# Spin rinse dryer for one wafer cassette

**Who and why**
- Small chip and sensor fabs and university cleanrooms rinse wafers after wet etching. Wafers that dry standing in air keep water spots.
- They need a free-standing spin rinse dryer. It rinses one cassette with deionized (DI) water and dries it by spinning in warm nitrogen.
- Volume: 150 a year.

**The load**
- One standard 100 mm cassette: 25 wafers at 4.76 mm pitch, 143 mm long, 0.74 kg full.

**Goals**
- 180 wafers an hour or more, with 45 s for changing cassettes.
- Drying speed adjustable up to at least 2,500 rpm.
- Drying gas at 75 °C or warmer.
- The rotor comes to rest with the cassette upright, ready to lift out.
- The door shuts with a push under 20 N.
- Nothing that touches the rinse water or drying gas may rust.

**Safety**
- The door stays locked while the rotor turns, also after a power failure. Interlock to ISO 14119.
- Leaks and door drips go to the drain, not the floor.

**Where it stands**
- Bay 520 mm wide, 760 mm deep and 1,150 mm high, door shut, with its own leads and lines hanging.
- At most 80 kg dry.
- Operators work at the front. The back faces a service chase closed to them.

**What it connects to**
- One 120 V, 60 Hz, 15 A outlet, NEMA 5-15.
- DI water: 172 to 207 kPa, 5.7 to 7.6 L/min, 3/8 inch tube.
- Nitrogen: 207 to 241 kPa, 113 to 170 L/min, 3/8 inch tube.
- Waste hose of 1-1/4 inch bore.
- A G3/4 port in the waste water for the customer's resistivity probe, which must stay wet.
- Optional room exhaust, 35 mm bore.

# The design

## What the cassette and the clock ask for

A starting recipe is 60 s of rinse, 10 s to blow the water line clear, 90 s of fast drying and 230 s of slow, hot drying: 390 s. With 15 s to stop upright and 45 s to change cassettes, 25 wafers take 450 s, or 200 an hour.

At 3,000 rpm (314 rad/s) everything off the axis is heavy. The full cassette's centre of mass lies about 9 mm off, so it pulls with 0.74 × 0.009 × 314² ≈ 657 N. The rotor has to be balanced for it.

## Layout and main choices

| Question | Chosen | Loses |
|---|---|---|
| Where the wafers spin | On the axis, 2.5 mm off centre: 9.6 g × 2.5 mm × 314² = 2.4 N seats each wafer in its slot | Cassettes round the axis: wafer centres at least 50 mm out, so 47 N on each slot |
| Direction of the axis | Rising 10° to a front door: the cassette leans on the rotor's back and water runs to the rear | Vertical axis: a lid on top, where the controller now sits |
| Sealing the door | Seal inflated against the bowl's mouth | Face gasket: at 2 N/mm round a 200 mm mouth, about 1.3 kN to latch |
| Stopping upright | Cam and gas piston | A heavy side on the rotor: 0.36 N·m needs 0.037 kg·m of unbalance, 3.7 kN at full speed |

The bowl stands on a slotted aluminium stand, with the controller above it and the valves beside and below it. The mouth's centre is about 765 mm above the floor. The chamber stands on four rubber mounts.

## Rotor and drive

The rotor is 190 mm across and passes the 200 mm mouth with 5 mm all round. Four 19.05 mm rails join its two discs. The two lower rails take the cassette's 45° flanks. Each carries 460 N from the cassette and 2,050 N of its own mass: 2,510 × 140 / 8 over a section modulus of 679 mm³ gives 65 MPa at mid-span; the welds at the rails' ends have still to be worked out for fatigue. Two PTFE-sleeved rods stand 1.7 mm from the wafers' edges and keep them in.

A 373 W brushless motor drives the rotor directly: 1.19 N·m at 3,000 rpm. A belt would add a second pair of bearings and shed dust beside the bowl. At an estimated 1,000 J, rated torque stops the rotor in 2 × 1,000 / (1.19 × 314) = 5.4 s, into a braking resistor. Nitrogen fed between the lip seal and a labyrinth flows on into the bowl and keeps its water off the seal. It can carry wear from the lip with it, so particles are to be counted.

## Stopping with the wafers up

A 25 mm cylinder gives 66 N after spring and friction. The lever turns this into 119 N on a heart-shaped cam, whose flanks give an arm of at least 3 mm: 0.36 N·m. The withdrawn roller clears the cam's crest by 2.4 mm. If the rotor stops exactly on the crest, the logic jogs it.

## Water, gas and heat

Eight nozzles at 0.85 L/min give 6.8 L/min. At 170 L/min (3.3 g/s) a 375 W heater can warm nitrogen by 375 / (3.3 × 1.04) = 109 K, so a switch in the gas opens at 85 °C. Two 290 W blankets warm the bowl.

The valves are PVDF with PTFE poppets, lifted by pilot gas so that no solenoid is wetted. At 207 kPa the piston gives 111 N against 73 N of spring at full lift.

The waste runs into an open box. Its standpipe ends 3.8 mm above the top of the probe's port and keeps the port under water. Door drips fall into a well in the base and step down to a leak sump, which drains into the same standpipe.

## Keeping the door shut

A spring shoots the lock's bolt and a solenoid draws it, so without power the door stays locked until a tool releases it. Two separate signals must both find the rotor still: the motor's Hall sensors and a tachometer.

## Materials and processes at 150 a year

| Pieces | Material | Process, and what it asks |
|---|---|---|
| Legs and rails | aluminium 6063-T6 | sawn slotted extrusion |
| 24 gussets | aluminium A380 | die-cast, as 3,600 a year can carry a die; needs draft |
| Base, sump, pedestal, cabinet, door | PP | routed sheet, mostly welded, with 1.5 mm rebates locating most panels |
| Bowl | 316L | laser-cut, rolled, TIG-welded; mouth, pads and motor seat machined afterwards |
| Rotor | 316L | rails turned with tenons; welded, then bored and balanced |
| Gas manifold | 316L | milled and gun-drilled |
| Water manifold, valve bodies, seal carrier | PVDF | milled or turned |
| Base plate, motor mount, positioner bracket | 304 | laser-cut; mount and bracket folded |
| Stop cam, shaft spacer | 17-4PH | turned, the cam's outline milled; hardened, ground |
| Door seal | FKM | moulded |
| Controller case | aluminium 5052-H32 | laser-cut, folded, powder-coated |

Moulds for the cabinet would not pay at this volume.

Bought: motor and speed controller, guard lock, cylinder, pilots, heaters, switches, filter, power supply, fittings and tubes.

## Order of assembly

1. Bolt the stand; add shelf and speed controller.
2. Weld pedestal and base with sump and drain box; bolt them on.
3. Weld, machine and electropolish the bowl. Fit seal housing, motor, positioner, manifolds, rotor and door.
4. Set the chamber on the base plate with valves and wiring. Test it uncovered.
5. Slide the cabinet on from the front, push in the controller, close the rear panel.

## Check against the brief

| Target | Verdict |
|---|---|
| 180 wafers/h | To be tested; the recipe gives 200 |
| 2,500 rpm | To be tested against air drag and vibration; the motor is rated for 3,000 |
| Gas at 75 °C | To be tested; the switch opens at 85 °C |
| Stops upright | To be tested against seal friction |
| Door push under 20 N | To be tested; estimated under 10 N. With the whole door at 100 °C its seal clears the mouth by only about 0.5 mm |
| Nothing wetted rusts | Met by choice of material: stainless steel, plastics and rubber, save at the rotor's welds: their heat tint can rust, so they must be pickled, which isn't specified yet |
| Door lock, ISO 14119 | Lock bought to the standard; performance level to ISO 13849-1 to be worked out, complete circuit to be tested |
| Leaks and drips to drain | Partly missed: drips under the shut door run to the sump, but a door opened wet swings out past the well and can drip on the floor. The base has no rim, so a leak at the water valve may reach its edges: to be tested wet. The door needs a gutter that swings with it and drains at its hinge end, which stays over the well; the front panel's opening has to be cut lower for it, and its room worked out. The base plate needs a rim, also round the earth wire's hole beside the sump, that turns leaks into the sump; a hose crosses the plate's front edge about 1 mm above it, so the hoses' ways have to be worked out with the rim |
| 520 × 760 × 1,150 mm | Met: about 470 × 685 × 1,042 with hanging leads and lines; the cabinet is 419 wide |
| 80 kg | To be weighed; estimated 70 kg |
| 15 A at 120 V | Open: 4.2 + 3.1 + 4.8 + 0.6 = 12.7 A at rated loads suits an outlet with its own circuit, but a shared 15 A circuit allows one plug only 12 A, so the buyer has to say which it is; the peak while the rotor speeds up is to be tested |
| Water flow | 6.8 L/min by the nozzles' rating; to be tested |
| Nitrogen flow | To be tested; eight 1 mm jets set it. Gas and water lines are both 3/8 inch tube, as asked |
| Waste hose; wet G3/4 port | Met: 31.75 mm bore; water stands 3.8 mm above the port |
| 35 mm exhaust | Met: the block on the rear panel is bored 35 mm |

Weak spots, open where a test or change is named:
- The rotor must not spin without its full cassette. Each cycle starts at 60 rpm, where an empty rotor's uneven speed should show and stop it; that is to be tested. It may miss a part-filled cassette: each absent wafer unbalances the rotor by 2.4 N, all 25 by about 60 N, so vibration is to be tested with an empty cassette too.
- The cam turns bare behind the rear window, and technicians do reach in there. An open window of 122 × 150 mm would pass a hand, so it is cut as 56 slots 5 mm wide. For slots up to 6 mm, ISO 13857 asks for 10 mm to the nearest moving part, which lies 13 mm behind the panel's face. The slots leave 49% of the window open, so the motor's cooling is to be tested behind them. The panel's openings for tubes and cables stay, and the reach through them to the cam has to be worked out before release; the closed service chase is still essential.
- The breaker trips on overcurrent only, so the mains plug carries a ground-fault interrupter that trips at 5 mA; whether the motor drive's leakage trips it is to be tested.
- The terminal rail is open and must get a splash cover. Cables reach the rail from above and from both sides, so their ways into the cover have to be worked out. The model below still lacks this cover and the table's gutter and rim, and can't be released without all three.
- The gas filter sits ahead of the valves and the heater, so it can't catch what they shed. If the particle count shows any, a filter for hot gas has to follow the heater.
- The cabinet has no hatch; it comes off for work on the valves.
- The rotor overhangs the motor's own bearings. Their life and the shaft's vibration are to be tested.

design.py (build123d, millimetres) builds the pieces and their assembly, and ends with product, the parts list, where each made piece names the folder of its shop programs. Its other words: bodies: what moves as one, the first standing still; joins: how the copies of a body hold; joints: a tree, each at 0 in the pose drawn; stops: copies that meet at the end of a range; loops: pins that close a linkage; springs: their two ends; order: each copy with the way it comes from, and how far; show: about six seconds of the product at work; along: threaded on before the wire is fixed; yearly: how many are made in a year; spec: the ratings, loads, sizes and flows of such a product; drives: what moves each axis; tools: tool points with their payload; harnesses: wires and cables with their ends, holds and runs, cut to length. Part 1 of 7:

FILE: design.py
"""Single-chamber spin rinse dryer on its stand. The rear face is y = 0; the door faces +y."""
from functools import cache
from math import asin, cos, degrees, radians, sin, sqrt, tan

from build123d import *


# Stock: plastic sheet, and metal sheet by gauge
SHEET, BOARD, SLAB = 6.35, 12.7, 19.05
GA20, GA16, GA13, GA11, PLATE, THICK_PLATE = 0.91, 1.52, 2.28, 3.04, 4.76, 7.94
PRESS, DRIVE_FIT = 0.08, 0.02  # interference of press fits in plastics, and of dowels in steel
LOCK_WASHER_T, RING_T, STUD_HOLE, LAMINATE, BOARD_CORNER = 0.5, 0.8, 4, 1.6, 2  # RING_T is that of a ring terminal
SNAP_PLAY, SNAP_BARB, SNAP_ARM = 0.2, 0.6, (1, 9)  # of parts that snap into a panel: play in the hole, barb, and thickness and length of its arm
EASE, ROOT = 0.6, 0.5  # chamfer of a bore's mouth, and radius of the shoulder that it passes

# Threads: clearance holes and pitches; pipe threads by their outside diameter
CLEAR, COUNTERBORE, CLINCH_HOLE, BOARD_HOLE = {3: 3.4, 4: 4.5, 5: 5.5, 6: 6.6, 8: 9}, {4: 8, 5: 9.5}, 4.2, 3.2
G_1_8, G_1_4, G_3_8, G_3_4 = 9.73, 13.16, 16.66, 26.44  # ISO 228, parallel: each fitting seals by its ring on the flat round the port, without tape
PIPE_CORE = {G_1_8: 8.8, G_1_4: 11.8, G_3_8: 15.08, G_3_4: 24.5}  # tap drills, within the standard's minor diameters
REACH = {5: 4, G_1_8: 7, G_1_4: 9, G_3_8: 9, G_3_4: 12}  # how far a fitting screws into its port
PITCH = {3: 0.5, 4: 0.7, 5: 0.8, 6: 1, 8: 1.25, 10: 1.5, 12: 1.5, 16: 1.5, 20: 1.5, 22: 1.5, 23: 1,
         G_1_8: 0.907, G_1_4: 1.337, G_3_8: 1.337, G_3_4: 1.814}
O_RINGS = {"Housing O-ring": (88, 2.5), "Cap O-ring": (27, 1.5), "Hub O-ring": (28, 1.5), "Screw O-ring": (6, 1.5), "Window O-ring": (126, 2.5), "Carrier O-ring": (162, 2),
           "Bonnet O-ring": (30, 2), "Piston O-ring": (24.5, 2), "Stem O-ring": (7.5, 1.5)}  # bore and cord

# Stand: 40 x 40 profile with 8 mm slots
PROFILE, SLOT_W, SLOT_LIP, SLOT_INSIDE, SLOT_DEPTH, CORE_D = 40, 8.2, 4.3, 20, 12.2, 8.5
WIDTH, STAND_DEPTH, STEP_Y = 419, 510, 300
FOOT_H, LOW_Z, TIE_Z, DECK_Z = 45, 252, 474, 580  # leg ends; tops of lower rails, upper cross rails and top rails
POST_X, SPAN_X = (WIDTH - PROFILE) / 2, WIDTH / 2 - PROFILE
REAR_Y, POST_Y, FRONT_Y = PROFILE / 2, STEP_Y - PROFILE / 2, STAND_DEPTH - PROFILE / 2
SHELF_RAIL_Y = 215
GUSSET_LEG, GUSSET_W, GUSSET_TOE, GUSSET_HEEL, GUSSET_WALL, GUSSET_WEB, GUSSET_HOLES = 76, 38, 5, 2, 5, 5.5, (22, 56)
GUSSET_RIM, GUSSET_PANEL = 5, 1.6  # the panel in the web is sunk within a rim
CAP_T, BUMPER_Z, FOOT_THREAD, FOOT_STUD = 3, 224, (10, 30), (18, FOOT_H + 25)
LEG_CHAMFER = 0.4  # breaks the sawn edges of the legs' open lower ends
SHELF_W, SHELF_Y, SHELF_SCREW_X = 334, (-55, 259), 70
AMP_Y, AMP_SIZE, AMP_FLANGE, AMP_FLANGE_T, AMP_SCREWS = 205, (200, 80, 140), 14, 2, (164, 94)
RESISTOR_AT, RESISTOR_SIZE, RESISTOR_EAR, RESISTOR_PITCH, RESISTOR_THREAD = (15, 15), (135, 40, 20), (15, 2), 152, 8  # the braking resistor on top of it

# Pedestal, base, sump and drain box
TONGUE, TONGUE_RAMP, GROOVE_PLAY = 1.5, 10, 0.2  # rebates and grooves locate the panels for welding
INSIDE_W = WIDTH - 2 * SHEET
LET_IN = SHEET - TONGUE  # what a rebate leaves of a wall
PEDESTAL_FRONT = 514
PEDESTAL_BOLT_Y, COVER_SCREW_X = (345, 469), 150
BOLT_GRIP, BOLT_RECESS, WASHER_T, EDGE_TAP = 7.4, 17.5, 1.6, 12  # plastic under each M8 washer; depth of threads in edges
DEPTH, BASE_Z = 530, DECK_Z + SLAB
BASE_BOLT_Y, TROUGH_RELIEF, RELIEF_FLOOR = 55, (60, 115, 8, 0, 327), 8
DRIP_WELL, WELL_FLOOR = (360, 78, 8, 0, 477), 12  # the drip tray is routed in the solid base, so it has no seam
GUTTER, GUTTER_FLOOR, SUMP_TONGUE = (16, 140, 6, 0, 440), 10, 240  # the gutter drains the drip tray into the sump
BASE_PLAY, BASE_TAPER_Y, BASE_CORNER = 1, (420, 440), 6  # the base's nose leads the cabinet on, and clears its stiff welded front
SUMP_W, SUMP_DEPTH, SUMP_Z = 250, 298, 482
NOTCH_X, NOTCH_W, NOTCH_Z = -72, 46, 560
BOX_X, BOX_DEPTH, BOX_TOP, BOX_WALL = (-102, 51), 70, 586, 4.76
PROBE_AT = (-35, 505)  # y, z of the resistivity probe's port, G3/4
OUTLET_AT = (-74, -40)
STANDPIPE_Z, STANDPIPE_BORE, BARB_H, BARB_L = (-24, 40), 25.4, 0.6, 7
CULVERT_W, CULVERT_WAY, SUMP_DRAIN_D, SUMP_DRAIN_H = 22, (10, 8), 8, SHEET + 3.5  # the sump drains at floor level into the standpipe
HOSE_OD, HOSE_ID, HOSE_END_Z = 41.3, 31.75, 342  # 1-5/8 x 1-1/4 inch drain hose
DRAIN_BENDS_Z, DRAIN_END_Z, DRAIN_BEND = (158, 28), -40, 145  # of the drain tube, in the chamber's frame
SADDLE_W, SADDLE_Z, SADDLE_MOUTH = 62, (-40, 14), 38  # its foot and top are from the tube's middle

# Cabinet
TILT, AXIS_Z = 10, 691  # the rotor axis rises toward the door from this height at the rear face
SIN, COS, TAN = sin(radians(TILT)), cos(radians(TILT)), tan(radians(TILT))
# The chamber's frame: x to the operator's right, y up, z along the rotor axis toward the door.
CHAMBER = Plane((0, 0, AXIS_Z), (-1, 0, 0), (0, COS, SIN)).location
ROOF_Z, BAY_Z = 974, 873  # tops of roof and bay floor at the rear face
ROOF_Y, BAY_Y, FRONT = (ROOF_Z - AXIS_Z) * COS, (BAY_Z - AXIS_Z) * COS, 442  # in the chamber's frame
CHEEK_Y, LIP_Z = -104, 621
SIDE_SCREW_Y = (38, 408)
TONGUE_Z = (80, 400)  # the bay floor is let into both sides
WINDOW, WINDOW_SLOT = (9, 39, 14, 4), (33, 5)  # pitches and numbers of its slots, and their size, which keeps fingers off the cam
PANEL_SCREWS, PANEL_RECESS, PANEL_SUNK = [(-119, 852), (119, 852), (0, 609)], 11, 3
TUBE_SLOT, CABLE_SLOT, CABLE_SLIT = (-170, -138, 622), (139, 180, 633), (170, 689)  # x from, x to, top; x from, top
EXHAUST_AT, EXHAUST_W, EXHAUST_D, EXHAUST_CHAMFER = (168.5, 829), 46, 35, 0.5
SOCKET_AT, SOCKET_HOLE, SOCKET_L, SOCKET_PITCH = (-81, 692), (10, 17), 18, 9

# Bowl, along the chamber's z
MOTOR_TAIL, MOTOR_FACE, BOWL_BACK, BOWL_END, FACEPLATE = 66, 200, 232, 412, 422
BOWL_R, MOUTH_R, MOUTH_STOCK, RING_SPIGOT_R = 114.3, 100, 1, 104
BOWL_START, FACE = BOWL_BACK + SHEET, FACEPLATE + PLATE
FACEPLATE_X, FACEPLATE_H = (-195, 148), 280
TROUGH_W, TROUGH_Y, TROUGH_L, DRAIN_Y, STUB_L, STUB_BORE = 44, -144.5, 112, -128, 30, 28.575  # the trough's floor runs level into the stub's bore
WELD_PLAY = 0.3  # of a spigot or pad in its opening
SHELL_STEP, SHELL_SEAT_R = 1.5, BOWL_R - GA13 - WELD_PLAY / 2  # a step on back and ring rounds each end of the shell for welding
SHELL_START, SHELL_L = BOWL_START - SHELL_STEP, BOWL_END - BOWL_START + 2 * SHELL_STEP
PAD_W, PAD_L, PAD_T, PAD_Z, PAD_ANGLE, OPENING_CORNER = 34, 156, 9.53, 325, 30, 3.5
GASKET_FREE, GASKET_T, GASKET_W, GASKET_EAR = 2, 1.6, 19, 10  # squeezed by a fifth; narrow, so that six M4 can do it
LIMITER, LIMITER_HOLE = (6.35, 4.57), 6.5  # 1/4 inch tube round each screw sets that squeeze, metal to metal
SLEEVE_WAY, SLEEVE_TRAVEL = 6.8, 1.6  # the water manifold's middle holes locate it; its ends, which outgrow the bowl by 0.65 each at 100 C, slide in slots
PAD_R = sqrt((BOWL_R - GA13) ** 2 - (PAD_W / 2) ** 2)
NOZZLES, NOZZLE_PITCH, MANIFOLD_SCREWS = 8, 18, (24, 71, 2, 3)
MANIFOLD_H, GALLERY_H, SIDE_PORT, SIDE_PORT_L, PAD_HOLE, PAD_THREAD = 26, 12.7, 52, 14, 11.5, 6.1
GALLERY_L, WATER_GALLERY, HEATER_BORE, GAS_JET, PORT_DEPTH = PAD_L - 12, 8, 12.7, 1, 10
GAS_BAR_H, HEATER_H, HEATER_BORE_L, JET_GALLERY, JET_GALLERY_H, RETURN_H, RETURN_L = 38.5, 21.5, 141, 6.5, 9, 11.5, 22
BLANKET_L, BLANKET_ARC, BLANKET_T = 152, 98, 1.5  # 6 x 7-3/4 inch
HOUSING_R, HOUSING_SEAT_R, HOUSING_SPIGOT_R, HOUSING_SCREW_R, PURGE_BORE, PURGE_ORIFICE = 50, 52, 30, 38, 3, 0.5
MOTOR_R, MOTOR_PILOT_R, MOTOR_PILOT_L, MOTOR_SCREW_R = 40, 35, 3, 45  # 80 mm servo flange
SHAFT_D, SHAFT_END = 19, 250  # the motor is ordered with both shaft ends to size
MOUNT_BORE_R, PILOT_GAP = 38, 0.5  # the seal housing reaches through the motor mount, and takes the motor's pilot itself
MOTOR_FLANGE, MOTOR_OUTLET, MOTOR_LEADS_Z, TAIL_THREAD, SHAFT_THREADS, MOUNT_SCREW_SUNK = 8, 12, (40, 60), 8, (16, 12), 0.2

# Base plate and rubber mounts
PLATE_W, PLATE_Y, PLATE_Z = 400, (8, 434), BASE_Z + PLATE
PLATE_SCREWS = [(x, y) for x in (-190, 190) for y in (90, 427)]
BOLT_NOTCH = 42, 20, 4  # in each edge, so that the bolts to the stand come out with the plate on
MOUNT_D, MOUNT_H, MOUNT_STUD, MOUNT_SOCKET, TIE_HOLE = 25, 20, 13, 9, 6
MOUNT_Z = PLATE_Z + MOUNT_H
REAR_MOUNT, FRONT_MOUNT = (90, 188), (125, 412)
BOWL_FOOT_W, BOWL_FOOT_TOE, BOWL_FOOT_H = 34, 14, 35

# Cassette for 100 mm wafers, about the wafers' centre, and rotor
WAFER_R, WAFER_T, WAFER_FLAT, WAFERS, WAFER_PITCH, FIRST_WAFER, WAFER_SLOT = 50, 0.525, 32.5, 25, 4.76, 14.53, 1.7
CASSETTE_L, CASSETTE_RIM, CASSETTE_FOOT, CASSETTE_WALL, CASSETTE_KNEE = 143, (60, 36), (33, -60), 54.5, -21
WAFER_OFFSET, ROD_GAP, ROD_ANGLE, ROD_D, ROD_THREAD, SLEEVE_D, SLEEVE_BORE = 2.5, 1.7, 15, 7.94, 9, 9.53, 7.85
ROTOR_BACK, ROTOR_R, ROTOR_GAP, ROTOR_PILOT_R, ROTOR_BOLT_R = 252, 95, 140, 20, 28
RAIL_D, TENON_D, RAIL_SET, DOWEL_D, DOWEL_HOLE, DOWEL_ANGLE = 19.05, 6.35, 3.7, 4, 4.2, 45
RING_PLAY, RIM_PLAY = 1.5, 1.8  # round the cassette in the ring and in the guide rails; at 100 C it outgrows the steel by 1.1
RING_LEAD, FLANK_DROP, RAIL_RAMP = 2, 0.3, (1.5, 6)  # the opening is chamfered, and the rails rise out of it by a ramp
BACK_BALANCE, RING_BALANCE = [(17.5, 270)], [(17.5, 67), (17.5, 113)]  # diameter and angle of each balance hole
BALANCE_R = 80

# Stop cam and positioner, in the chamber's frame
CAM_Z, CAM_T, CAM_R, CAM_RISE, CAM_FLAT = 28, 7, 34, 3.5, 32  # each flank is three arcs of 60 degrees, the first of CAM_R and each next one CAM_RISE larger
CAM_HOLES, TRIM_SCREW_AT = [(25, -5, 16), (14, -25, 19), (-11, -28, 20)], (18, 15)
CAM_POCKET = (-24, -9, 18, 5.5)  # x, y, diameter and depth, in its back
TAIL_D, TAIL_SHOULDER, TACH_R, TACH_MARKS, TACH_MARK_D, TACH_BORE = 12, 45, 32, 30, 3, 12.2
ROLLER_R, ROLLER_LIFT, LEVER_ARM, LEVER_Z, LEVER_T = 8, 13, 38, 52.5, 6
LEVER_SWING = degrees(asin(ROLLER_LIFT / 2 / LEVER_ARM))
PIVOT_AT = (LEVER_ARM * cos(radians(LEVER_SWING)), CAM_FLAT + ROLLER_R + ROLLER_LIFT / 2)
PISTON_X, BRACKET_Y, BRACKET_BORE, TAIL_SCREW_R, PIVOT_D, PIVOT_HOLE, LEVER_W = -30, 81, 28, 30, 8, 5.1, 14
PISTON_Z = LEVER_Z + LEVER_T / 2
STROKE = 2 * (PIVOT_AT[0] - PISTON_X) * tan(radians(LEVER_SWING))
TACH_AT, TACH_SIZE, TACH_HOLES, TACH_POST_H, TACH_MARK_R = (47, 10), (50, 30), [(-3, -10), (20, 10)], 12, TACH_R - 4

# Door, in the chamber's frame
DOOR_Z, DOOR_X, DOOR_H, DOOR_CORNER, DOOR_SWING = 429, 135, 256, 62, 130
HINGE_X, HINGE_Z, HINGE_Y, HINGE_H, HINGE_W = -140, DOOR_Z + SLAB / 2, 94, 36, 38
HINGE_SCREWS, HINGE_GRIP, HINGE_ROUND, HINGE_BUSH = [(18, -10), (18, 10)], 15, 8, (6, 8, 10)  # the bush's bore, outside and length
HINGE_DOWELS, HINGE_DOWEL_DEPTH, KNUCKLE_GAP, END_PLAY = [(8, -10), (8, 10)], 8, 3.5, 1.6  # the dowels centre the door on the mouth; at 100 C it outgrows its pins by 1.55
SIGHT_R, SIGHT_BEVEL, PANE_R, CARRIER_T, CARRIER_SCREW_R, CARRIER_SCREW_COUNT = 60, 3, 70, 13, 76, 12
SEAL_R, CARRIER_R = (89, 96.5), 96  # the empty seal swings past the mouth by 3.1 when cold, and by 0.5 with the whole door at 100 C
PANE_RIM_T = 5.5  # the pane's rim is routed to this, so that the sheet's tolerance stays out of the O-rings' squeeze
PANE_SEAT_R, SEAL_FLANGE, SEAL_WALL, DOOR_RECESS, DOOR_WASHER = PANE_R + 0.5, 2.5, 1.5, (12.5, 8), (12, 4.3, 1)
INSERT_D, INSERT_L, INSERT_HEAD, INSERT_SUNK, INSERT_HOLE_L = 5.6, 8.2, (6.3, 0.8), 1.5, 10.7  # heat-set in the carrier; each door sleeve stands on an insert's head
BULKHEAD_AT, BULKHEAD_TURN, BULKHEAD_HOLE, BULKHEAD_H, BULKHEAD_L = (-174, -120), 55, 12.5, 20, 14  # the seal's hose passes the faceplate, so that the cabinet comes off without it
DOOR_PAD_AT, HANDLE_X, HANDLE_SCREW_Y, JAMB_X, PANEL_GAP = (122, 0), 100, 28, -160, 4
STOP_ARM, STOP_Y, STOP_FACE, STOP_FOOT, BUFFER = 53, 50, 16, (-190, -167), (12, 4)  # the open door rests so far from its hinge on a rubber buffer
LOCK_AT, LOCK_X, LOCK_W, LOCK_L, LOCK_SCREWS, LOCK_THREAD = (126, 48), (-10, 30), 30, 85, [(14, -9), (14, 9)], 9  # the guard lock; sizes are from its key
KEY_SLOT = (9, 19, 1, 2.5, 0)  # set off from the hinge, as the key swings outward and the warm door carries it further
BOLT_D, BOLT_X, BOLT_DEPTH, BOLT_STROKE, RELEASE_X, RELEASE_D = 6, (-5, 15), 13, 12, 26, 6
TONGUE_SIZE, TONGUE_EYE, KEY_FOOT, KEY_SCREWS, KEY_POCKET, KEY_SUNK = (2, 16, 30), (9, 7), (16, 28), [(-9, -8), (-9, 8)], (20, 32, 3.5, -7, 0), 3
BUTTON_HOLE, BUTTON_RECESS, BUTTON_SUNK, BUTTON_THREAD, BUTTON_L = 22.5, 34, 7, 16, 38
BUTTON_X, BUTTON_Y = 173, {"Stop button": -85, "Start button": -128, "Emergency stop": 110}

# Valves
TUBE_OD, TUBE_ID, TUBE_BEND = 9.53, 6.35, 30  # 3/8 inch PFA
VALVE_W, VALVE_H, PORT_H, VALVE_ROOM, VALVE_RECESS, WATER_VALVE_L, OUTLET_SET = 44.45, 34, 12, (28, 10), 3, 68, 10
ACTUATOR_W, ACTUATOR_H, ACTUATOR_SCREWS, PISTON_D, STEM_D, VALVE_LIFT = 40, 24, 30, 28, 10, 2.5
SEAT_D, PASSAGE_D, GAS_GALLERY, INLET_L, PORT_CORE_L = 6, 7, 8, VALVE_W / 2 + 2, 12.2
PILOT_WAY, PILOT_RISER, VENT_D = 3, 2.5, 2
SEAT_BEAD = 7, 8, 0.5  # the ring on which the poppet seals: inside, outside and height
BONNET_SPIGOT, BONNET_FLOOR, STEM_GROOVE, PISTON_GROOVE = 3, 10, (3.7, 2, 2), (12.22, 14.3, 2.6)  # grooves: radius, middle and width; they squeeze their rings by 13 and 11 %
SPRING_SEAT, SPRING_L, SPRING_FREE, SPRING_D, SPRING_WIRE, SPRING_COILS = 18, 16, 24.5, 14, 1.6, 4.5  # 57 N shut, 73 N open; pressure and O-rings resist with 36 N
WATER_VALVE_X, GAS_BLOCK_X, VALVE_PITCH = -165, 177, 45
GAS_BLOCK_Y, FILTER_Y = (-112, 126), -80  # from the drying gas valve
FITTING_SEAT, ELBOW_H, ELBOW_SEAT, FILTER_SEAT = 12, 16, 14, 112  # where a tube ends in each
HOSE_SEAT, HOSE_ELBOW_H, CHECK_VALVE_L = 14, 8, 28  # mouths of the fittings for 4 mm hose
PILOT_THREAD, GAS_SWITCH_D, GAS_SWITCH_L = 6, 21, 30
PILOT_AT, PILOT_SIZE, PILOTS, PILOT_PITCH = (-180, 340), (25.4, 130, 19), 6, 17

# Terminal rail, earth screws and mounts for cable ties (x, y and turn)
DIN_RAIL_AT, DIN_RAIL_L, DIN_RAIL_W, DIN_RAIL_TROUGH, DIN_RAIL_H, DIN_RAIL_T = (95, 95), 140, 35, 27, 7.5, 1  # EN 60715, TH 35-7.5
TERMINAL_SIZES = {"Signal terminal": (3.5, 63, 32), "Power terminal": (5.2, 72, 36.5), "Earth terminal": (5.2, 72, 36.5), "End stop": (5.2, 48, 35)}  # pitch, length, height
EARTH_AT, MOUNT_EARTH_AT, TIE_MOUNT_H, TIE_BASE_H, TIE_SEAT, TIE_THREAD, TAB_PITCH = (120, 18), (-52, -62), 9, 4.5, 2, 9, 9
BOND_AT, BOND_WAY, BOND_HOLE, RAIL_EARTH_AT = (-142, 135), (-142, 95), 16, (-147, PROFILE, TIE_Z - PROFILE / 2)  # the stand's earth wire: its screw, its way through plate and base, its bolt
PLATE_TIES = {"slot": (163, 24, -15), "row": (14, 84, 75), "far": (-68, 166, 10), "rear": (-104, 76, 105), "pilots": (-90, 296, 20), "left": (-62, 385, 115), "right": (62, 385, 65),
              "valves": (104, 262, 0)}
MOUNT_TIES = {"near": (-62, -15, 0), "top": (0, 47.5, 90), "over": (62, -15, 0)}  # on the motor mount
FACEPLATE_TIE, PANEL_TIE, BAY_TIES = (128, -60), (188, 50), [(185, 320), (185, 205), (185, 90)]

# What hangs behind the machine
TIE_BAND, TIE_HEAD = (3.6, 1.1), 5  # a cable tie's width and thickness, and its lock
HANK_AT, HANK_Z, HANK_TIES_Z, HANK_STRANDS, HANK_WAIST, HANK_EYE, REMOTE_D = (-209, -24), (546, 690), (594, 638), 9, 9, 19, 4.5
FLOOR_TIES, ROOF_TIE = {"leads": (-34, 76, -35), "main": (-8, 48, 95), "signal": (-45, 112, 100)}, (199, 84, 0)  # x, z and turn in the chamber's frame
CORD_TIE = (12, 170)  # on the right side: height above the bay floor, and z
COIL_R, COIL_Z, COIL_PITCH, COIL_BENDS = 36, (136, 266), 11, 7  # the mains cord is stowed beside the controller, in bends about these z

# Controller, in the chamber's frame
CASE_W, CASE_H, CASE_BACK = 284, 89, 146
VENTS, VENT_PITCH, VENT_SIZE, VENT_X, VENT_ROWS = 12, 7.5, (3, 23), -47, (36, 65)
CASE_SCREW_Z, BEZEL_SIZE, BEZEL_CHAMFER, BEZEL_SCREWS, LIP_SCREW_X = (40, 256), (320, 96), 0.5, (304, 60), 100
# Holes in the rear wall: x, height above the floor
CORD_GLAND_AT, MAIN_SOCKET_AT, EARTH_STUD_AT, FUSE_AT = (-115, 45), (120, 40), (12, 72), (14, 50)
LEAD_SOCKETS_AT, CONTROL_SOCKET_AT = [(116, 68), (82, 68), (48, 68)], (62, 40)
D_SUB = {9: (25, 16.9, 19.3, 20.5), 15: (33.3, 25.2, 27.5, 28.8)}  # IEC 60807-3, by ways: pitch of the jack posts, widths of front shell, rear shell and cut-out
D_SUB_H = 8.3, 10.7, 11.4  # heights of these three
D_SUBS = [*[(centre, 9) for centre in LEAD_SOCKETS_AT], (CONTROL_SOCKET_AT, 15)]
WALL_HOLES = {"cord gland": (CORD_GLAND_AT, 16.2), "main socket": (MAIN_SOCKET_AT, 20.2), "fuse holder": (FUSE_AT, 12.2), "earth studs": (EARTH_STUD_AT, STUD_HOLE)}
FLOOR_STUDS = {"cord": (-128, 255), "supply": (-78, 25), "socket": (80, 20), "ground": (-92, 262)}  # an earth stud for each
CORD_D, MAINS_PLUG_L, MAIN_SOCKET_L, MAIN_PLUG_L, MAIN_PLUG_REACH = 9, 75, 14, 70, 30
BAY_HOLE = (-120, 112, 44)
# Boards on the floor: x, distance from the rear wall, width, length
LOGIC_BOARD, RELAY_BOARD, SUPPLY = (45, 205, 160, 100), (45, 90, 160, 100), (-90, 140, 82, 130)
DISPLAY_AT, DISPLAY_SIZE, DISPLAY_HOLES, DISPLAY_WINDOW, DISPLAY_POST_H, POST_H = (40, 15), (80, 36), (75, 31), (64, 16, 1.5), 10, 8
BREAKER_AT, BREAKER_HOLE, BREAKER_L, BREAKER_TABS, FUSE_L, LEAD_SOCKET_L, MAIN_CUPS_Z = (-110, 5), (22, 34), 36, (11, 18), 32, (7, 9), 16
DISPLAY_HEADER, KEY_TAIL_AT, SUPPLY_SOCKETS = (12, 10.5), (-20, 15), (18, 22)  # y and depth; x and y; x and height at both ends

# Nets of the plugs and sockets, from pin 1 on
PILOT_NETS = ["RINSE", "INDEX", "DRY", "PURGE", "SWEEP", "SEAL"]  # rinse valve, positioner, drying gas, manifold purge, bowl purge, door seal
LOAD_NETS = [*PILOT_NETS, "AUX", "DONE", "UNLOCK"]  # 24 V loads, switched to ground; with panel socket, remote lamp and door lock
COIL_NETS = ["MAIN", "GAS", "BOWL", "ION"]  # three relays, and the ioniser's
POWER_NETS = ["DRIVE_N", "GAS_N", "BOWL_N", "DRIVE_L", "GAS_L", "BOWL_L"]
CONTROL_NETS = [*LOAD_NETS, "+24V", "+24V_SAFE", "+24V_STILL"]  # the last two come back: through the emergency stop and the lock's contacts, and through the standstill relay
SWITCH_NETS = ["START", "STOP", "DOOR", "GAS_OK"]  # contacts that close to ground
SIGNAL_NETS = [*SWITCH_NETS, "GND", "TACH", "+5V", "RUN", "SPEED"]
TACH_NETS, MONITOR_NETS, IONISER_NETS = ["+5V", "TACH", "GND"], ["+5V", "OHMS", "GND"], ["+24V_SAFE", "ION"]
BUS_NETS = ["GND", "DATA", "GND", "CLOCK", "GND", "LATCH", "STILL", "ALIVE", "TACH", "SAFE"]
DISPLAY_NETS = ["GND", "+5V", "CONTRAST", "RS", "GND", "E", None, None, None, None, "D4", "D5", "D6", "D7", "LIGHT", "GND"]  # HD44780, four bits
KEY_NETS = ["ROW1", "ROW2", "COL1", "COL2", "COL3"]

X, Y, Z = Vector(1, 0, 0), Vector(0, 1, 0), Vector(0, 0, 1)
AXIS, UP = Vector(0, COS, SIN), Vector(0, -SIN, COS)
ON_FLOOR = (Align.CENTER, Align.CENTER, Align.MIN)
HANGING = (Align.CENTER, Align.CENTER, Align.MAX)


# ---------------------------------------------------------------- drawing aids

def chamber(x, y, z):
    """A point of the chamber's frame, in the machine's."""
    return (CHAMBER * Pos(x, y, z)).position


def side_view(y, z):
    return tuple(chamber(0, y, z))[1:]


def level(z, height):
    """The chamber's y at which its plane z meets a height of the machine."""
    return (height - AXIS_Z - z * SIN) / COS


def ring_of(radius, count, start=0):
    return [(radius * cos(radians(start + k * 360 / count)), radius * sin(radians(start + k * 360 / count))) for k in range(count)]


def grid_of(dx, dy, nx=2, ny=2):
    return [((i - (nx - 1) / 2) * dx, (j - (ny - 1) / 2) * dy) for i in range(nx) for j in range(ny)]


MOTOR_SCREWS, HOUSING_SCREWS, TAIL_SCREWS = ring_of(MOTOR_SCREW_R, 4, 45), ring_of(HOUSING_SCREW_R, 4, 22.5), ring_of(TAIL_SCREW_R, 4, 45)
MOUNT_SCREWS, ROTOR_BOLTS, CARRIER_SCREWS = ring_of(MOTOR_SCREW_R, 4, 67.5), ring_of(ROTOR_BOLT_R, 4), ring_of(CARRIER_SCREW_R, CARRIER_SCREW_COUNT, 180 / CARRIER_SCREW_COUNT)


def both_sides(points):
    """The right half of an outline, completed by its mirror image."""
    return [*points, *[(-p[0], *p[1:]) for p in reversed(points)]]


def outline(points):
    """A polygon through (x, y), or (x, y, corner radius)."""
    with BuildSketch() as sketch:
        Polygon(*[p[:2] for p in points], align=None)
        for p in points:
            if len(p) > 2:
                fillet(sketch.vertices().sort_by_distance((p[0], p[1], 0))[0], p[2])
    return sketch.sketch


def folded(points, t, r):
    """The section of sheet t thick that lies left of a line, with inside bend radius r."""
    line = [Vector(p) for p in points]
    ways = [(b - a).normalized() for a, b in zip(line, line[1:])]
    near, far = [], []
    for p, a, b in zip(line, [ways[0], *ways], [*ways, ways[-1]]):
        q, turn = p + Z.cross(a + b) * (t / (1 + a.dot(b))), a.cross(b).Z
        radii = [(), ()] if abs(turn) < 1e-9 else [(r + t,), (r,)] if turn > 0 else [(r,), (r + t,)]
        near.append((p.X, p.Y, *radii[0]))
        far.append((q.X, q.Y, *radii[1]))
    return near + far[::-1]


def prism(points, start, end, axis="Z", mode=Mode.ADD):
    """An outline on the other two axes (X: y, z; Y: x, z; Z: x, y), extruded from start to end."""
    plane, way = {"X": (Plane.YZ, X), "Y": (Plane.XZ, Y), "Z": (Plane.XY, Z)}[axis]
    extrude(Pos(way * start) * (plane * outline(points)), end - start, dir=way, mode=mode)


def turned(points, mode=Mode.ADD):
    """A section (r, z) revolved about z."""
    revolve(Plane.XZ * outline(points), Axis.Z, mode=mode)


def block(xs, ys, zs, mode=Mode.ADD):
    with Locations((sum(xs) / 2, sum(ys) / 2, sum(zs) / 2)):
        Box(*(abs(b - a) for a, b in (xs, ys, zs)), mode=mode)


def facing(at, way, across=None):
    return Plane(Vector(at), x_dir=across, z_dir=way).location


def boss(places, way, d, length, mode=Mode.ADD):
    with Locations(*[facing(p, way) for p in places]):
        Cylinder(d / 2, length, align=ON_FLOOR, mode=mode)


def drill(places, way, d, depth):
    boss(places, way, d, depth, Mode.SUBTRACT)


def passage(places, way, d, depth):
    """Holes that end in the drill's point."""
    drill(places, way, d, depth)
    with Locations(*[facing(p, way) * Pos(0, 0, depth) for p in places]):
        Cone(d / 2, 0, 0.3 * d, align=ON_FLOOR, mode=Mode.SUBTRACT)


def pipe_port(at, way, depth=PORT_CORE_L):
    """G1/4, with its core hole."""
    drill([at], way, G_1_4, PORT_DEPTH)
    passage([at], way, PIPE_CORE[G_1_4], depth)


def countersink(places, way, d, depth, sunk=0.0):
    """Clearance holes for ISO 10642 screws, whose heads lie sunk under the face."""
    drill(places, way, CLEAR[d], depth)
    with Locations(*[facing(p, way) for p in places]):
        Cone(1.12 * d + sunk, d / 2, 0.62 * d + sunk, align=ON_FLOOR, mode=Mode.SUBTRACT)


def ease(places, way, d, width=EASE):
    """Chamfers the mouths of holes."""
    with Locations(*[facing(p, way) for p in places]):
        Cone(d / 2 + width, d / 2, width, align=ON_FLOOR, mode=Mode.SUBTRACT)


def groove_of(ring):
    """Inner radius, outer radius and depth of an O-ring's groove in a face."""
    bore, cord = O_RINGS[ring]
    return bore / 2 - 0.1, bore / 2 + 1.4 * cord - 0.1, 0.76 * cord


def ring_depth(ring):
    """How deep the middle of an O-ring lies in its groove."""
    return groove_of(ring)[2] / 2


def face_groove(ring, z, way):
    inner, outer, depth = groove_of(ring)
    turned([(inner, z), (outer, z), (outer, z + way * depth), (inner, z + way * depth)], Mode.SUBTRACT)


def nipple(thread):
    """The section of a fitting's thread, which lies under z = 0."""
    return [(0, -REACH[thread]), (thread / 2, -REACH[thread]), (thread / 2, 0)]


def spanner_flats(across, start, end):
    for s in (-1, 1):
        block((s * across / 2, s * across), (-across, across), (start, end), Mode.SUBTRACT)


def tabs(places, way, width):
    """Blades for push-on receptacles."""
    with Locations(*[facing(p, way, X) for p in places]):
        Box(width, 0.8, 7, align=ON_FLOOR)


def snap_arms(half, panel_t, width, axis):
    """Two sprung arms in the flanks of a body, whose barbs catch behind the panel that lies under z = 0."""
    thickness, length = SNAP_ARM
    back, tip, root = half - thickness, -panel_t, -panel_t - length
    for s in (-1, 1):
        prism([(s * r, z) for r, z in ((back - thickness, root), (half, root), (half, tip + 0.5), (back - thickness, tip + 0.5))], -width / 2 - 0.5, width / 2 + 0.5, axis, Mode.SUBTRACT)
        prism([(s * r, z) for r, z in ((back, root), (half, root), (half, tip - 4), (half + SNAP_BARB, tip - 1), (half + SNAP_BARB, tip), (back, tip))], -width / 2, width / 2, axis)


def barb(z):
    """The outside of a spigot for the 1-1/4 inch hose, from its end at z."""
    r = HOSE_ID / 2
    return [(r - BARB_H, z), (r + BARB_H, z + BARB_L - 1), (r + BARB_H, z + BARB_L), (r, z + BARB_L)]


def at_z(points, z):
    return [(p[0], p[1], z) for p in points]


def hexagon(flats, start, end, mode=Mode.ADD):
    prism(ring_of(flats / sqrt(3), 6), start, end, mode=mode)


def rounded(width, height, r, x=0.0, y=0.0):
    return [(x + i * width / 2, y + j * height / 2, r) for i, j in ((1, 1), (-1, 1), (-1, -1), (1, -1))]


def sleeve(outside, inside, length):
    with BuildPart() as part:
        Cylinder(outside / 2, length, align=ON_FLOOR)
        drill([(0, 0, 0)], Z, inside, length)
    return part.part


def hose(points, outside, inside, radius, share=0.48):
    """A tube along corner points, bent as near to the radius as a bend's share of each leg allows."""
    line = [Vector(p) for p in points]
    edges, last = [], line[0]
    for a, b, c in zip(line, line[1:], line[2:]):
        into, out = (b - a).normalized(), (c - b).normalized()
        reach = min(radius * tan(radians(into.get_angle(out)) / 2), share * (b - a).length, share * (c - b).length)
        edges += [Edge.make_line(last, b - into * reach), Edge.make_tangent_arc(b - into * reach, into, b + out * reach)]
        last = b + out * reach
    with BuildPart() as part:
        with BuildSketch(Plane(line[0], z_dir=line[1] - line[0])):
            Circle(outside / 2)
            Circle(inside / 2, mode=Mode.SUBTRACT)
        sweep(path=Wire([*edges, Edge.make_line(last, line[-1])]))
    return part.part


# ---------------------------------------------------------------- standard parts

@cache
def make_cap_screw(d, length):
    head, key = {3: (5.5, 2.5), 4: (7, 3), 5: (8.5, 4), 6: (10, 5)}[d]
    with BuildPart() as part:
        turned([(0, -length), (0.38 * d, -length), (d / 2, 0.12 * d - length), (d / 2, 0), (head / 2, 0), (head / 2, 0.9 * d), (head / 2 - 0.1 * d, d), (0, d)])
        hexagon(key, 0.45 * d, d, Mode.SUBTRACT)
    return part.part


@cache
def make_button_screw(d, length):
    head, key = {3: (5.7, 2), 4: (7.6, 2.5), 5: (9.5, 3), 6: (10.5, 4), 8: (14, 5)}[d]
    with BuildPart() as part:
        with BuildSketch(Plane.XZ):
            with BuildLine():
                rim = Polyline((0.62 * key, 0.55 * d), (0, 0.55 * d), (0, -length), (0.4 * d, -length), (d / 2, 0.1 * d - length), (d / 2, 0), (head / 2, 0), (head / 2, 0.08 * d))
                RadiusArc(rim @ 1, rim @ 0, -0.62 * head)
            make_face()
        revolve(axis=Axis.Z)
        hexagon(key, 0.22 * d, d, Mode.SUBTRACT)
    return part.part


@cache
def make_flat_screw(d, length):
    with BuildPart() as part:
        turned([(0, -length), (0.4 * d, -length), (d / 2, 0.1 * d - length), (d / 2, -0.62 * d), (1.12 * d, 0), (0, 0)])
        hexagon({3: 2, 4: 2.5, 5: 3, 6: 4}[d], -0.44 * d, 0, Mode.SUBTRACT)
    return part.part


@cache
def make_set_screw(d, length):
    with BuildPart() as part:
        turned([(0, -length), (0.4 * d, -length), (d / 2, 0.1 * d - length), (d / 2, 0), (0, 0)])
        hexagon(d / 2, -d, 0, Mode.SUBTRACT)
    return part.part


@cache
def make_nut(d, height):
    with BuildPart() as part:
        flats = {3: 5.5, 4: 7, 5: 8, 6: 10, 8: 13, 10: 16, 12: 15, 16: 20, 20: 24}[d]
        hexagon(flats, 0, height)
        turned([(d / 2, 0), (flats / 2, 0), (0.6 * flats, 0.06 * flats), (0.6 * flats, height - 0.06 * flats), (flats / 2, height), (d / 2, height)], Mode.INTERSECT)
    return part.part


@cache
def make_stop_nut(d):
    """With a nylon insert."""
    height, collar, top = {5: (4.7, 7.5, 6.2), 6: (5.2, 9.4, 7)}[d]
    with BuildPart() as part:
        add(make_nut(d, height))
        turned([(d / 2, height), (collar / 2, height), (0.425 * collar, top), (d / 2, top)])
    return part.part


@cache
def make_dowel(d, length):
    with BuildPart() as part:
        Cylinder(d / 2, length, align=ON_FLOOR)
        chamfer(part.edges().filter_by(GeomType.CIRCLE), d / 10)
    return part.part


@cache
def make_o_ring(bore, cord):
    with BuildPart() as part:
        Torus((bore + cord) / 2, cord / 2)
    return part.part


@cache
def make_key(width, length):
    """DIN 6885 A, lying along z with its height along y."""
    with BuildPart() as part:
        with BuildSketch(Plane.XZ):
            SlotOverall(length, width, rotation=90)
        extrude(amount=width / 2, both=True)
    return part.part


@cache
def make_slot_nut(d):
    """Under the lips of an 8 mm slot that runs along x; z = 0 is the profile's face."""
    with BuildPart() as part:
        prism(both_sides([(7, -SLOT_LIP), (7, -SLOT_LIP - 4), (5, -SLOT_LIP - 6)]), -10, 10, "X")
        drill([(0, 0, 0)], -Z, d, SLOT_DEPTH)
    return part.part


@cache
def make_clinch_nut():
    with BuildPart() as part:
        turned([(1.5, -0.9), (2.1, -0.9), (2.1, 0), (3.15, 0), (3.15, 1.5), (1.5, 1.5)])
    return part.part


@cache
def make_standoff(length):
    return sleeve(4.2, 3, length)


@cache
def make_stud(d, length):
    with BuildPart() as part:
        Cylinder(d / 2, length, align=ON_FLOOR)
        chamfer(part.edges().sort_by(Axis.Z)[-1], 0.12 * d)
    return part.part


@cache
def make_gland(d, cable):
    with BuildPart() as part:
        turned([(0, -8), (d / 2, -8), (d / 2, 5.5), (d / 2 + 2, 5.5), (d / 2 + 2, d + 9, 3), (0, d + 9)])
        hexagon(d + 3, 0, 3.5)
        hexagon(d + 4.2, 6, 13)
        drill([(0, 0, -8)], Z, cable, d + 17)
    return part.part


# ---------------------------------------------------------------- stand

def profile(length, tapped=False):
    face = PROFILE / 2
    slot = outline(both_sides([(SLOT_W / 2, face), (SLOT_W / 2, face - SLOT_LIP), (SLOT_INSIDE / 2, face - SLOT_LIP, 0.8), (SLOT_INSIDE / 2, face - 7, 1), (4.8, face - SLOT_DEPTH, 1)]))
    with BuildPart() as part:
        with BuildSketch():
            RectangleRounded(PROFILE, PROFILE, 3)
            Circle(CORE_D / 2, mode=Mode.SUBTRACT)
            with PolarLocations(0, 4):
                add(slot, mode=Mode.SUBTRACT)
            with GridLocations(30, 30, 2, 2):
                Circle(3, mode=Mode.SUBTRACT)
        extrude(amount=length)
        if tapped:
            chamfer(part.faces().sort_by(Axis.Z)[0].outer_wire().edges(), LEG_CHAMFER)
            drill([(0, 0, 0)], Z, *FOOT_THREAD)
    return part.part


@cache
def make_rear_leg():
    return profile(DECK_Z - PROFILE - FOOT_H, tapped=True)


@cache
def make_front_leg():
    return profile(LOW_Z - PROFILE - FOOT_H, tapped=True)


@cache
def make_post():
    return profile(DECK_Z - PROFILE - LOW_Z)


@cache
def make_top_rail():
    return profile(STEP_Y - CAP_T)


@cache
def make_lower_rail():
    return profile(STAND_DEPTH - PROFILE)


@cache
def make_cross_rail():
    return profile(2 * SPAN_X)


def gusset_panel(height):
    """The room over the sunk panel."""
    far = GUSSET_LEG + GUSSET_TOE - GUSSET_RIM * (1 + sqrt(2))
    with BuildPart(mode=Mode.PRIVATE) as part:
        prism([(GUSSET_RIM, GUSSET_RIM, 1), (far, GUSSET_RIM, 1), (GUSSET_RIM, far, 1)], GUSSET_W / 2 - GUSSET_PANEL, height)
    return part.part


@cache
def gusset_casting():
    """Die-cast, drawn along the bisector of its legs; the web lies toward z, and has draft inside and out."""
    reach = (GUSSET_LEG + GUSSET_TOE) / sqrt(2) + 1
    half, draft, core_draft = GUSSET_W / 2, reach * tan(radians(1)), reach * tan(radians(1.5))
    across = Plane((0, 0, 0), Z, (1, -1, 0))
    with BuildPart() as pocket:
        prism([(GUSSET_WALL, GUSSET_WALL, 3), (GUSSET_LEG + 1, GUSSET_WALL), (GUSSET_WALL, GUSSET_LEG + 1)], -half, half)
        extrude(across * outline([(-half, 0), (half - GUSSET_WEB, 0), (half - GUSSET_WEB + core_draft, -reach), (-half, -reach)]), GUSSET_LEG, both=True, mode=Mode.INTERSECT)
        fillet(pocket.faces().sort_by(Axis.Z)[-1].edges().sort_by(SortBy.LENGTH)[:-1], 1)
    with BuildPart() as part:
        prism([(0, GUSSET_HEEL), (GUSSET_HEEL, 0), (GUSSET_LEG, 0), (GUSSET_LEG, GUSSET_TOE), (GUSSET_TOE, GUSSET_LEG), (0, GUSSET_LEG)], -half, half)
        extrude(across * outline(both_sides([(half, 0), (half - draft, -reach)])), GUSSET_LEG, both=True, mode=Mode.INTERSECT)
        add([pocket.part, gusset_panel(half)], mode=Mode.SUBTRACT)
    return part.part


@cache
def make_gusset():
    with BuildPart() as part:
        add(gusset_casting())
        drill([(s, 0, 0) for s in GUSSET_HOLES], Y, CLEAR[8], GUSSET_WALL)
        drill([(0, s, 0) for s in GUSSET_HOLES], X, CLEAR[8], GUSSET_WALL)
    return part.part


@cache
def make_end_cap():
    with BuildPart() as part:
        prism(rounded(PROFILE, PROFILE, 3), 0, CAP_T)
        fillet(part.edges().group_by(Axis.Z)[-1], 1)
        boss([(0, 0, 0)], -Z, CORE_D + PRESS, 10)  # its ribbed peg is drawn round
    return part.part


@cache
def make_bumper():
    with BuildPart() as part:
        prism(rounded(PROFILE, PROFILE, 3), 0, CAP_T)
        fillet(part.edges().group_by(Axis.Z)[-1], 1)
        for s in (-1, 1):
            prism([(s * y, z) for y, z in ((2.8, 0), (SLOT_W / 2, 0), (SLOT_W / 2, -SLOT_LIP), (SLOT_W / 2 + 0.4, -SLOT_LIP), (3.4, -7), (2.8, -7))], -12, 12, "X")
    return part.part


@cache
def make_foot():
    with BuildPart() as part:
        turned([(0, 0), (19, 0), (19, 4, 1.5), (9, 11), (5, 11), (5, FOOT_STUD[1]), (0, FOOT_STUD[1])])
        hexagon(14, 11, FOOT_STUD[0])
    return part.part


@cache
def make_shelf():
    with BuildPart() as part:
        block((-SHELF_W / 2, SHELF_W / 2), SHELF_Y, (0, SHEET))
        countersink([(s * SHELF_SCREW_X, SHELF_RAIL_Y, SHEET) for s in (-1, 1)], -Z, 6, SHEET)
        drill([(x, AMP_Y + y, 0) for x, y in grid_of(*AMP_SCREWS)], Z, CLEAR[4], SHEET)
    return part.part


AMP_GLANDS, AMP_GLAND_L = [(42, 82), (62, 82), (62, 62), (42, 62)], 12  # x and height of the motor, feedback, supply and command cables
RESISTOR_SCREWS, RESISTOR_GLAND = grid_of(RESISTOR_PITCH, 0, 2, 1), (-88, -20, AMP_SIZE[2])


@cache
def make_speed_controller():
    width, depth, height = AMP_SIZE
    with BuildPart() as part:
        Box(width, depth, height, align=ON_FLOOR)
        fillet(part.edges().filter_by(Axis.X).group_by(Axis.Z)[-1], 3)
        prism(rounded(width, depth + 2 * AMP_FLANGE, 3), 0, AMP_FLANGE_T)
        drill(at_z(grid_of(*AMP_SCREWS), 0), Z, CLEAR[4], AMP_FLANGE_T)
        boss([(x, -depth / 2, z) for x, z in AMP_GLANDS], -Y, 15, AMP_GLAND_L)
        boss([RESISTOR_GLAND], Z, 15, AMP_GLAND_L)
        drill(about(RESISTOR_AT, RESISTOR_SCREWS, height), -Z, 4, RESISTOR_THREAD)
    return part.part


@cache
def make_braking_resistor():
    """Wire-wound, in an aluminium case that its screws earth; its lead leaves toward -x."""
    (length, width, _), (ear, thickness) = RESISTOR_SIZE, RESISTOR_EAR
    with BuildPart() as part:
        Box(*RESISTOR_SIZE, align=ON_FLOOR)
        chamfer(part.edges().filter_by(Axis.X).group_by(Axis.Z)[-1], 3)
        prism(rounded(length + 2 * ear, width, 3), 0, thickness)
        drill(at_z(RESISTOR_SCREWS, 0), Z, CLEAR[4], thickness)
    return part.part


# ---------------------------------------------------------------- pedestal, base, sump and drain box

PEDESTAL_L, PEDESTAL_H, PEDESTAL_Y = PEDESTAL_FRONT - STEP_Y, DECK_Z - LOW_Z, (PEDESTAL_FRONT + STEP_Y) / 2


def panel(width, depth, thickness, left=0.0, right=0.0, low=0.0, high=0.0):
    """With rebates of these widths along its edges, in the face z = 0."""
    with BuildPart() as part:
        block((-width / 2, width / 2), (-depth / 2, depth / 2), (TONGUE, thickness))
        block((left - width / 2, width / 2 - right), (low - depth / 2, depth / 2 - high), (0, TONGUE))
    return part.part


def grooves(plane, places, length, thickness, turn):
    """For the tongues of panels of this thickness."""
    with BuildSketch(plane, mode=Mode.PRIVATE) as sketch:
        with Locations(*places):
            SlotCenterToCenter(length, thickness + GROOVE_PLAY, rotation=turn)
    extrude(sketch.sketch, TONGUE + GROOVE_PLAY, mode=Mode.SUBTRACT)


def tongue(start, end):
    """A stretch of a panel's edge: how far it stands out, and where along the edge."""
    return [(0, end), (TONGUE, end - TONGUE_RAMP), (TONGUE, start + TONGUE_RAMP), (0, start)]


@cache
def make_pedestal_side():
    return panel(PEDESTAL_L, PEDESTAL_H, SHEET, left=SHEET, right=SHEET, low=BOARD, high=BOARD)


@cache
def make_pedestal_back():
    return panel(WIDTH - 2 * LET_IN, PEDESTAL_H, SHEET, low=BOARD, high=BOARD)


@cache
def make_pedestal_deck():
    with BuildPart() as part:
        block((LET_IN - WIDTH / 2, WIDTH / 2 - LET_IN), (LET_IN - PEDESTAL_L / 2, PEDESTAL_L / 2 - SHEET), (0, BOARD))
        bolts = [(s * POST_X, y - PEDESTAL_Y) for s in (-1, 1) for y in PEDESTAL_BOLT_Y]
        drill(at_z(bolts, 0), Z, CLEAR[8], BOARD)
        drill(at_z(bolts, BOLT_GRIP), Z, BOLT_RECESS, BOARD)
        drill([(s * COVER_SCREW_X, PEDESTAL_L / 2 - SHEET, BOARD / 2) for s in (-1, 1)], -Y, 4, EDGE_TAP)
    return part.part


@cache
def make_pedestal_cover():
    with BuildPart() as part:
        Box(WIDTH - 2 * LET_IN - 1, PEDESTAL_H - 1, SHEET, align=ON_FLOOR)
        drill(at_z(grid_of(2 * COVER_SCREW_X, PEDESTAL_H - BOARD), 0), Z, CLEAR[4], SHEET)
    return part.part

@cache
def make_base():
    half, left, right = INSIDE_W / 2, NOTCH_X - NOTCH_W / 2, NOTCH_X + NOTCH_W / 2
    with BuildPart() as part:
        prism(both_sides([(half, 0), (half, BASE_TAPER_Y[0]), (half - BASE_PLAY, BASE_TAPER_Y[1]), (half - BASE_PLAY, DEPTH - SHEET - BASE_PLAY, BASE_CORNER)]), 0, SLAB)
        # The way for the drain tube, open to the sump
        prism([(left, -1), (right, -1), (right, 30, 8), (35, 150, 8), (35, SUMP_DEPTH - 10, 8), (-45, SUMP_DEPTH - 10, 8), (left, 110, 8)], 0, SLAB, mode=Mode.SUBTRACT)
        prism(rounded(*TROUGH_RELIEF), RELIEF_FLOOR, SLAB, mode=Mode.SUBTRACT)
        prism(rounded(*DRIP_WELL), WELL_FLOOR, SLAB, mode=Mode.SUBTRACT)
        prism(rounded(*GUTTER), GUTTER_FLOOR, SLAB, mode=Mode.SUBTRACT)
        grooves(Plane.XY, [(s * (SUMP_W - SHEET) / 2, SUMP_DEPTH / 2) for s in (-1, 1)], SUMP_TONGUE, SHEET, 90)
        bolts = [(s * POST_X, BASE_BOLT_Y, SLAB) for s in (-1, 1)]
        drill(bolts, -Z, CLEAR[8], SLAB)
        drill(bolts, -Z, BOLT_RECESS, SLAB - BOLT_GRIP)
        drill([(s * POST_X, y, 0) for s in (-1, 1) for y in PEDESTAL_BOLT_Y], Z, 8, SLAB)
        drill(at_z(PLATE_SCREWS, 0), Z, 5, SLAB)
        drill([(*BOND_WAY, 0)], Z, CLEAR[8], SLAB)
        for s in (-1, 1):
            drill([(s * INSIDE_W / 2, y, SLAB / 2) for y in SIDE_SCREW_Y], X * -s, 4, EDGE_TAP)
    return part.part


SUMP_H = DECK_Z - SUMP_Z


@cache
def make_sump_back():
    with BuildPart() as part:
        add(make_sump_front())
        with BuildSketch():
            with Locations((NOTCH_X, SUMP_H / 2)):
                SlotCenterToCenter(2 * (DECK_Z - NOTCH_Z), NOTCH_W, rotation=90)
        extrude(amount=SHEET, mode=Mode.SUBTRACT)
        drill([(OUTLET_AT[0], SUMP_DRAIN_H - SUMP_H / 2, 0)], Z, SUMP_DRAIN_D, SHEET)
    return part.part


@cache
def make_tube_saddle():
    """Welded inside the sump's back; the sloping drain tube snaps into it. The origin lies on the tube's middle."""
    (foot, top), mouth = SADDLE_Z, SADDLE_MOUTH / 2
    with BuildPart() as part:
        prism(both_sides([(SADDLE_W / 2, foot, 3), (SADDLE_W / 2, top, 3), (mouth + 3, top), (mouth, top - 3), (mouth, 0)]), 0, SHEET)
        with BuildSketch():
            SlotOverall(HOSE_OD / COS + SHEET * TAN, HOSE_OD, rotation=90)
        extrude(amount=SHEET, mode=Mode.SUBTRACT)
    return part.part


@cache
def make_sump_front():
    return panel(SUMP_W, SUMP_H, SHEET, left=SHEET, right=SHEET, low=SHEET)


@cache
def make_sump_side():
    with BuildPart() as part:
        add(panel(SUMP_DEPTH - 2 * LET_IN, SUMP_H, SHEET, low=SHEET))
        prism([(x, SUMP_H / 2 + rise) for rise, x in tongue(-SUMP_TONGUE / 2, SUMP_TONGUE / 2)], 0, SHEET)
    return part.part


@cache
def make_sump_floor():
    with BuildPart() as part:
        Box(SUMP_W - 2 * LET_IN, SUMP_DEPTH - 2 * LET_IN, SHEET, align=ON_FLOOR)
    return part.part


BOX_W, BOX_H, BOX_SIDE_L = BOX_X[1] - BOX_X[0], BOX_TOP - SUMP_Z, BOX_DEPTH - BOX_WALL + TONGUE
BOX_MID = Vector(sum(BOX_X) / 2, -BOX_SIDE_L / 2, (BOX_TOP + SUMP_Z) / 2)


@cache
def make_drain_box_face():
    return panel(BOX_W, BOX_H, BOX_WALL, left=BOX_WALL, right=SHEET, low=SHEET)


@cache
def make_drain_box_side():
    return panel(BOX_SIDE_L, BOX_H, BOX_WALL, low=SHEET)


@cache
def make_drain_box_port_side():
    with BuildPart() as part:
        Box(BOX_SIDE_L, BOX_H, SHEET, align=ON_FLOOR)
        drill([(PROBE_AT[0] - BOX_MID.Y, PROBE_AT[1] - BOX_MID.Z, 0)], Z, G_3_4, SHEET)
    return part.part


@cache
def make_drain_box_floor():
    with BuildPart() as part:
        block((BOX_X[0] + BOX_WALL - TONGUE, BOX_X[1] - SHEET), (-BOX_SIDE_L, 0), (0, SHEET))
        drill([(*OUTLET_AT, 0)], Z, HOSE_ID, SHEET)
    return part.part


@cache
def make_standpipe():
    """Keeps the probe's port under water; its lower end takes the 1-1/4 inch hose."""
    bore, (low, high) = STANDPIPE_BORE / 2, STANDPIPE_Z
    with BuildPart() as part:
        turned([(bore, low), *barb(low), (HOSE_ID / 2, high), (bore, high)])
        drill([(0, 0, SUMP_DRAIN_H)], Y, SUMP_DRAIN_D, HOSE_ID)
    return part.part


@cache
def make_culvert():
    """Welded tight on the drain box's floor, it leads the sump's water to the standpipe, which stands at the origin."""
    (width, height), length = CULVERT_WAY, -OUTLET_AT[1]
    with BuildPart() as part:
        block((-CULVERT_W / 2, CULVERT_W / 2), (0, length), (0, BOARD))
        block((-width / 2, width / 2), (0, length), (0, height), Mode.SUBTRACT)
        drill([(0, 0, 0)], Z, HOSE_ID, BOARD)
    return part.part


@cache
def make_pipe_plug():
    with BuildPart() as part:
        hexagon(27, 0, 9)
        turned([(0, 0), (15, 0), (15, 7.5), (13.5, 9), (0, 9)], Mode.INTERSECT)
        Cylinder(16, 2, align=ON_FLOOR)  # the collar with its sealing ring
        boss([(0, 0, 0)], -Z, G_3_4, REACH[G_3_4])
    return part.part


@cache
def make_outlet_hose():
    """On site it is led on to the facility's drain"""
    return sleeve(HOSE_OD, HOSE_ID, SUMP_Z - 1 - HOSE_END_Z)


@cache
def make_drain_tube():
    return hose([(0, 0, BOWL_BACK - 5), (0, 0, DRAIN_BENDS_Z[0]), (-NOTCH_X, 0, DRAIN_BENDS_Z[1]), (-NOTCH_X, 0, DRAIN_END_Z)], HOSE_OD, HOSE_ID, DRAIN_BEND, share=0.6)
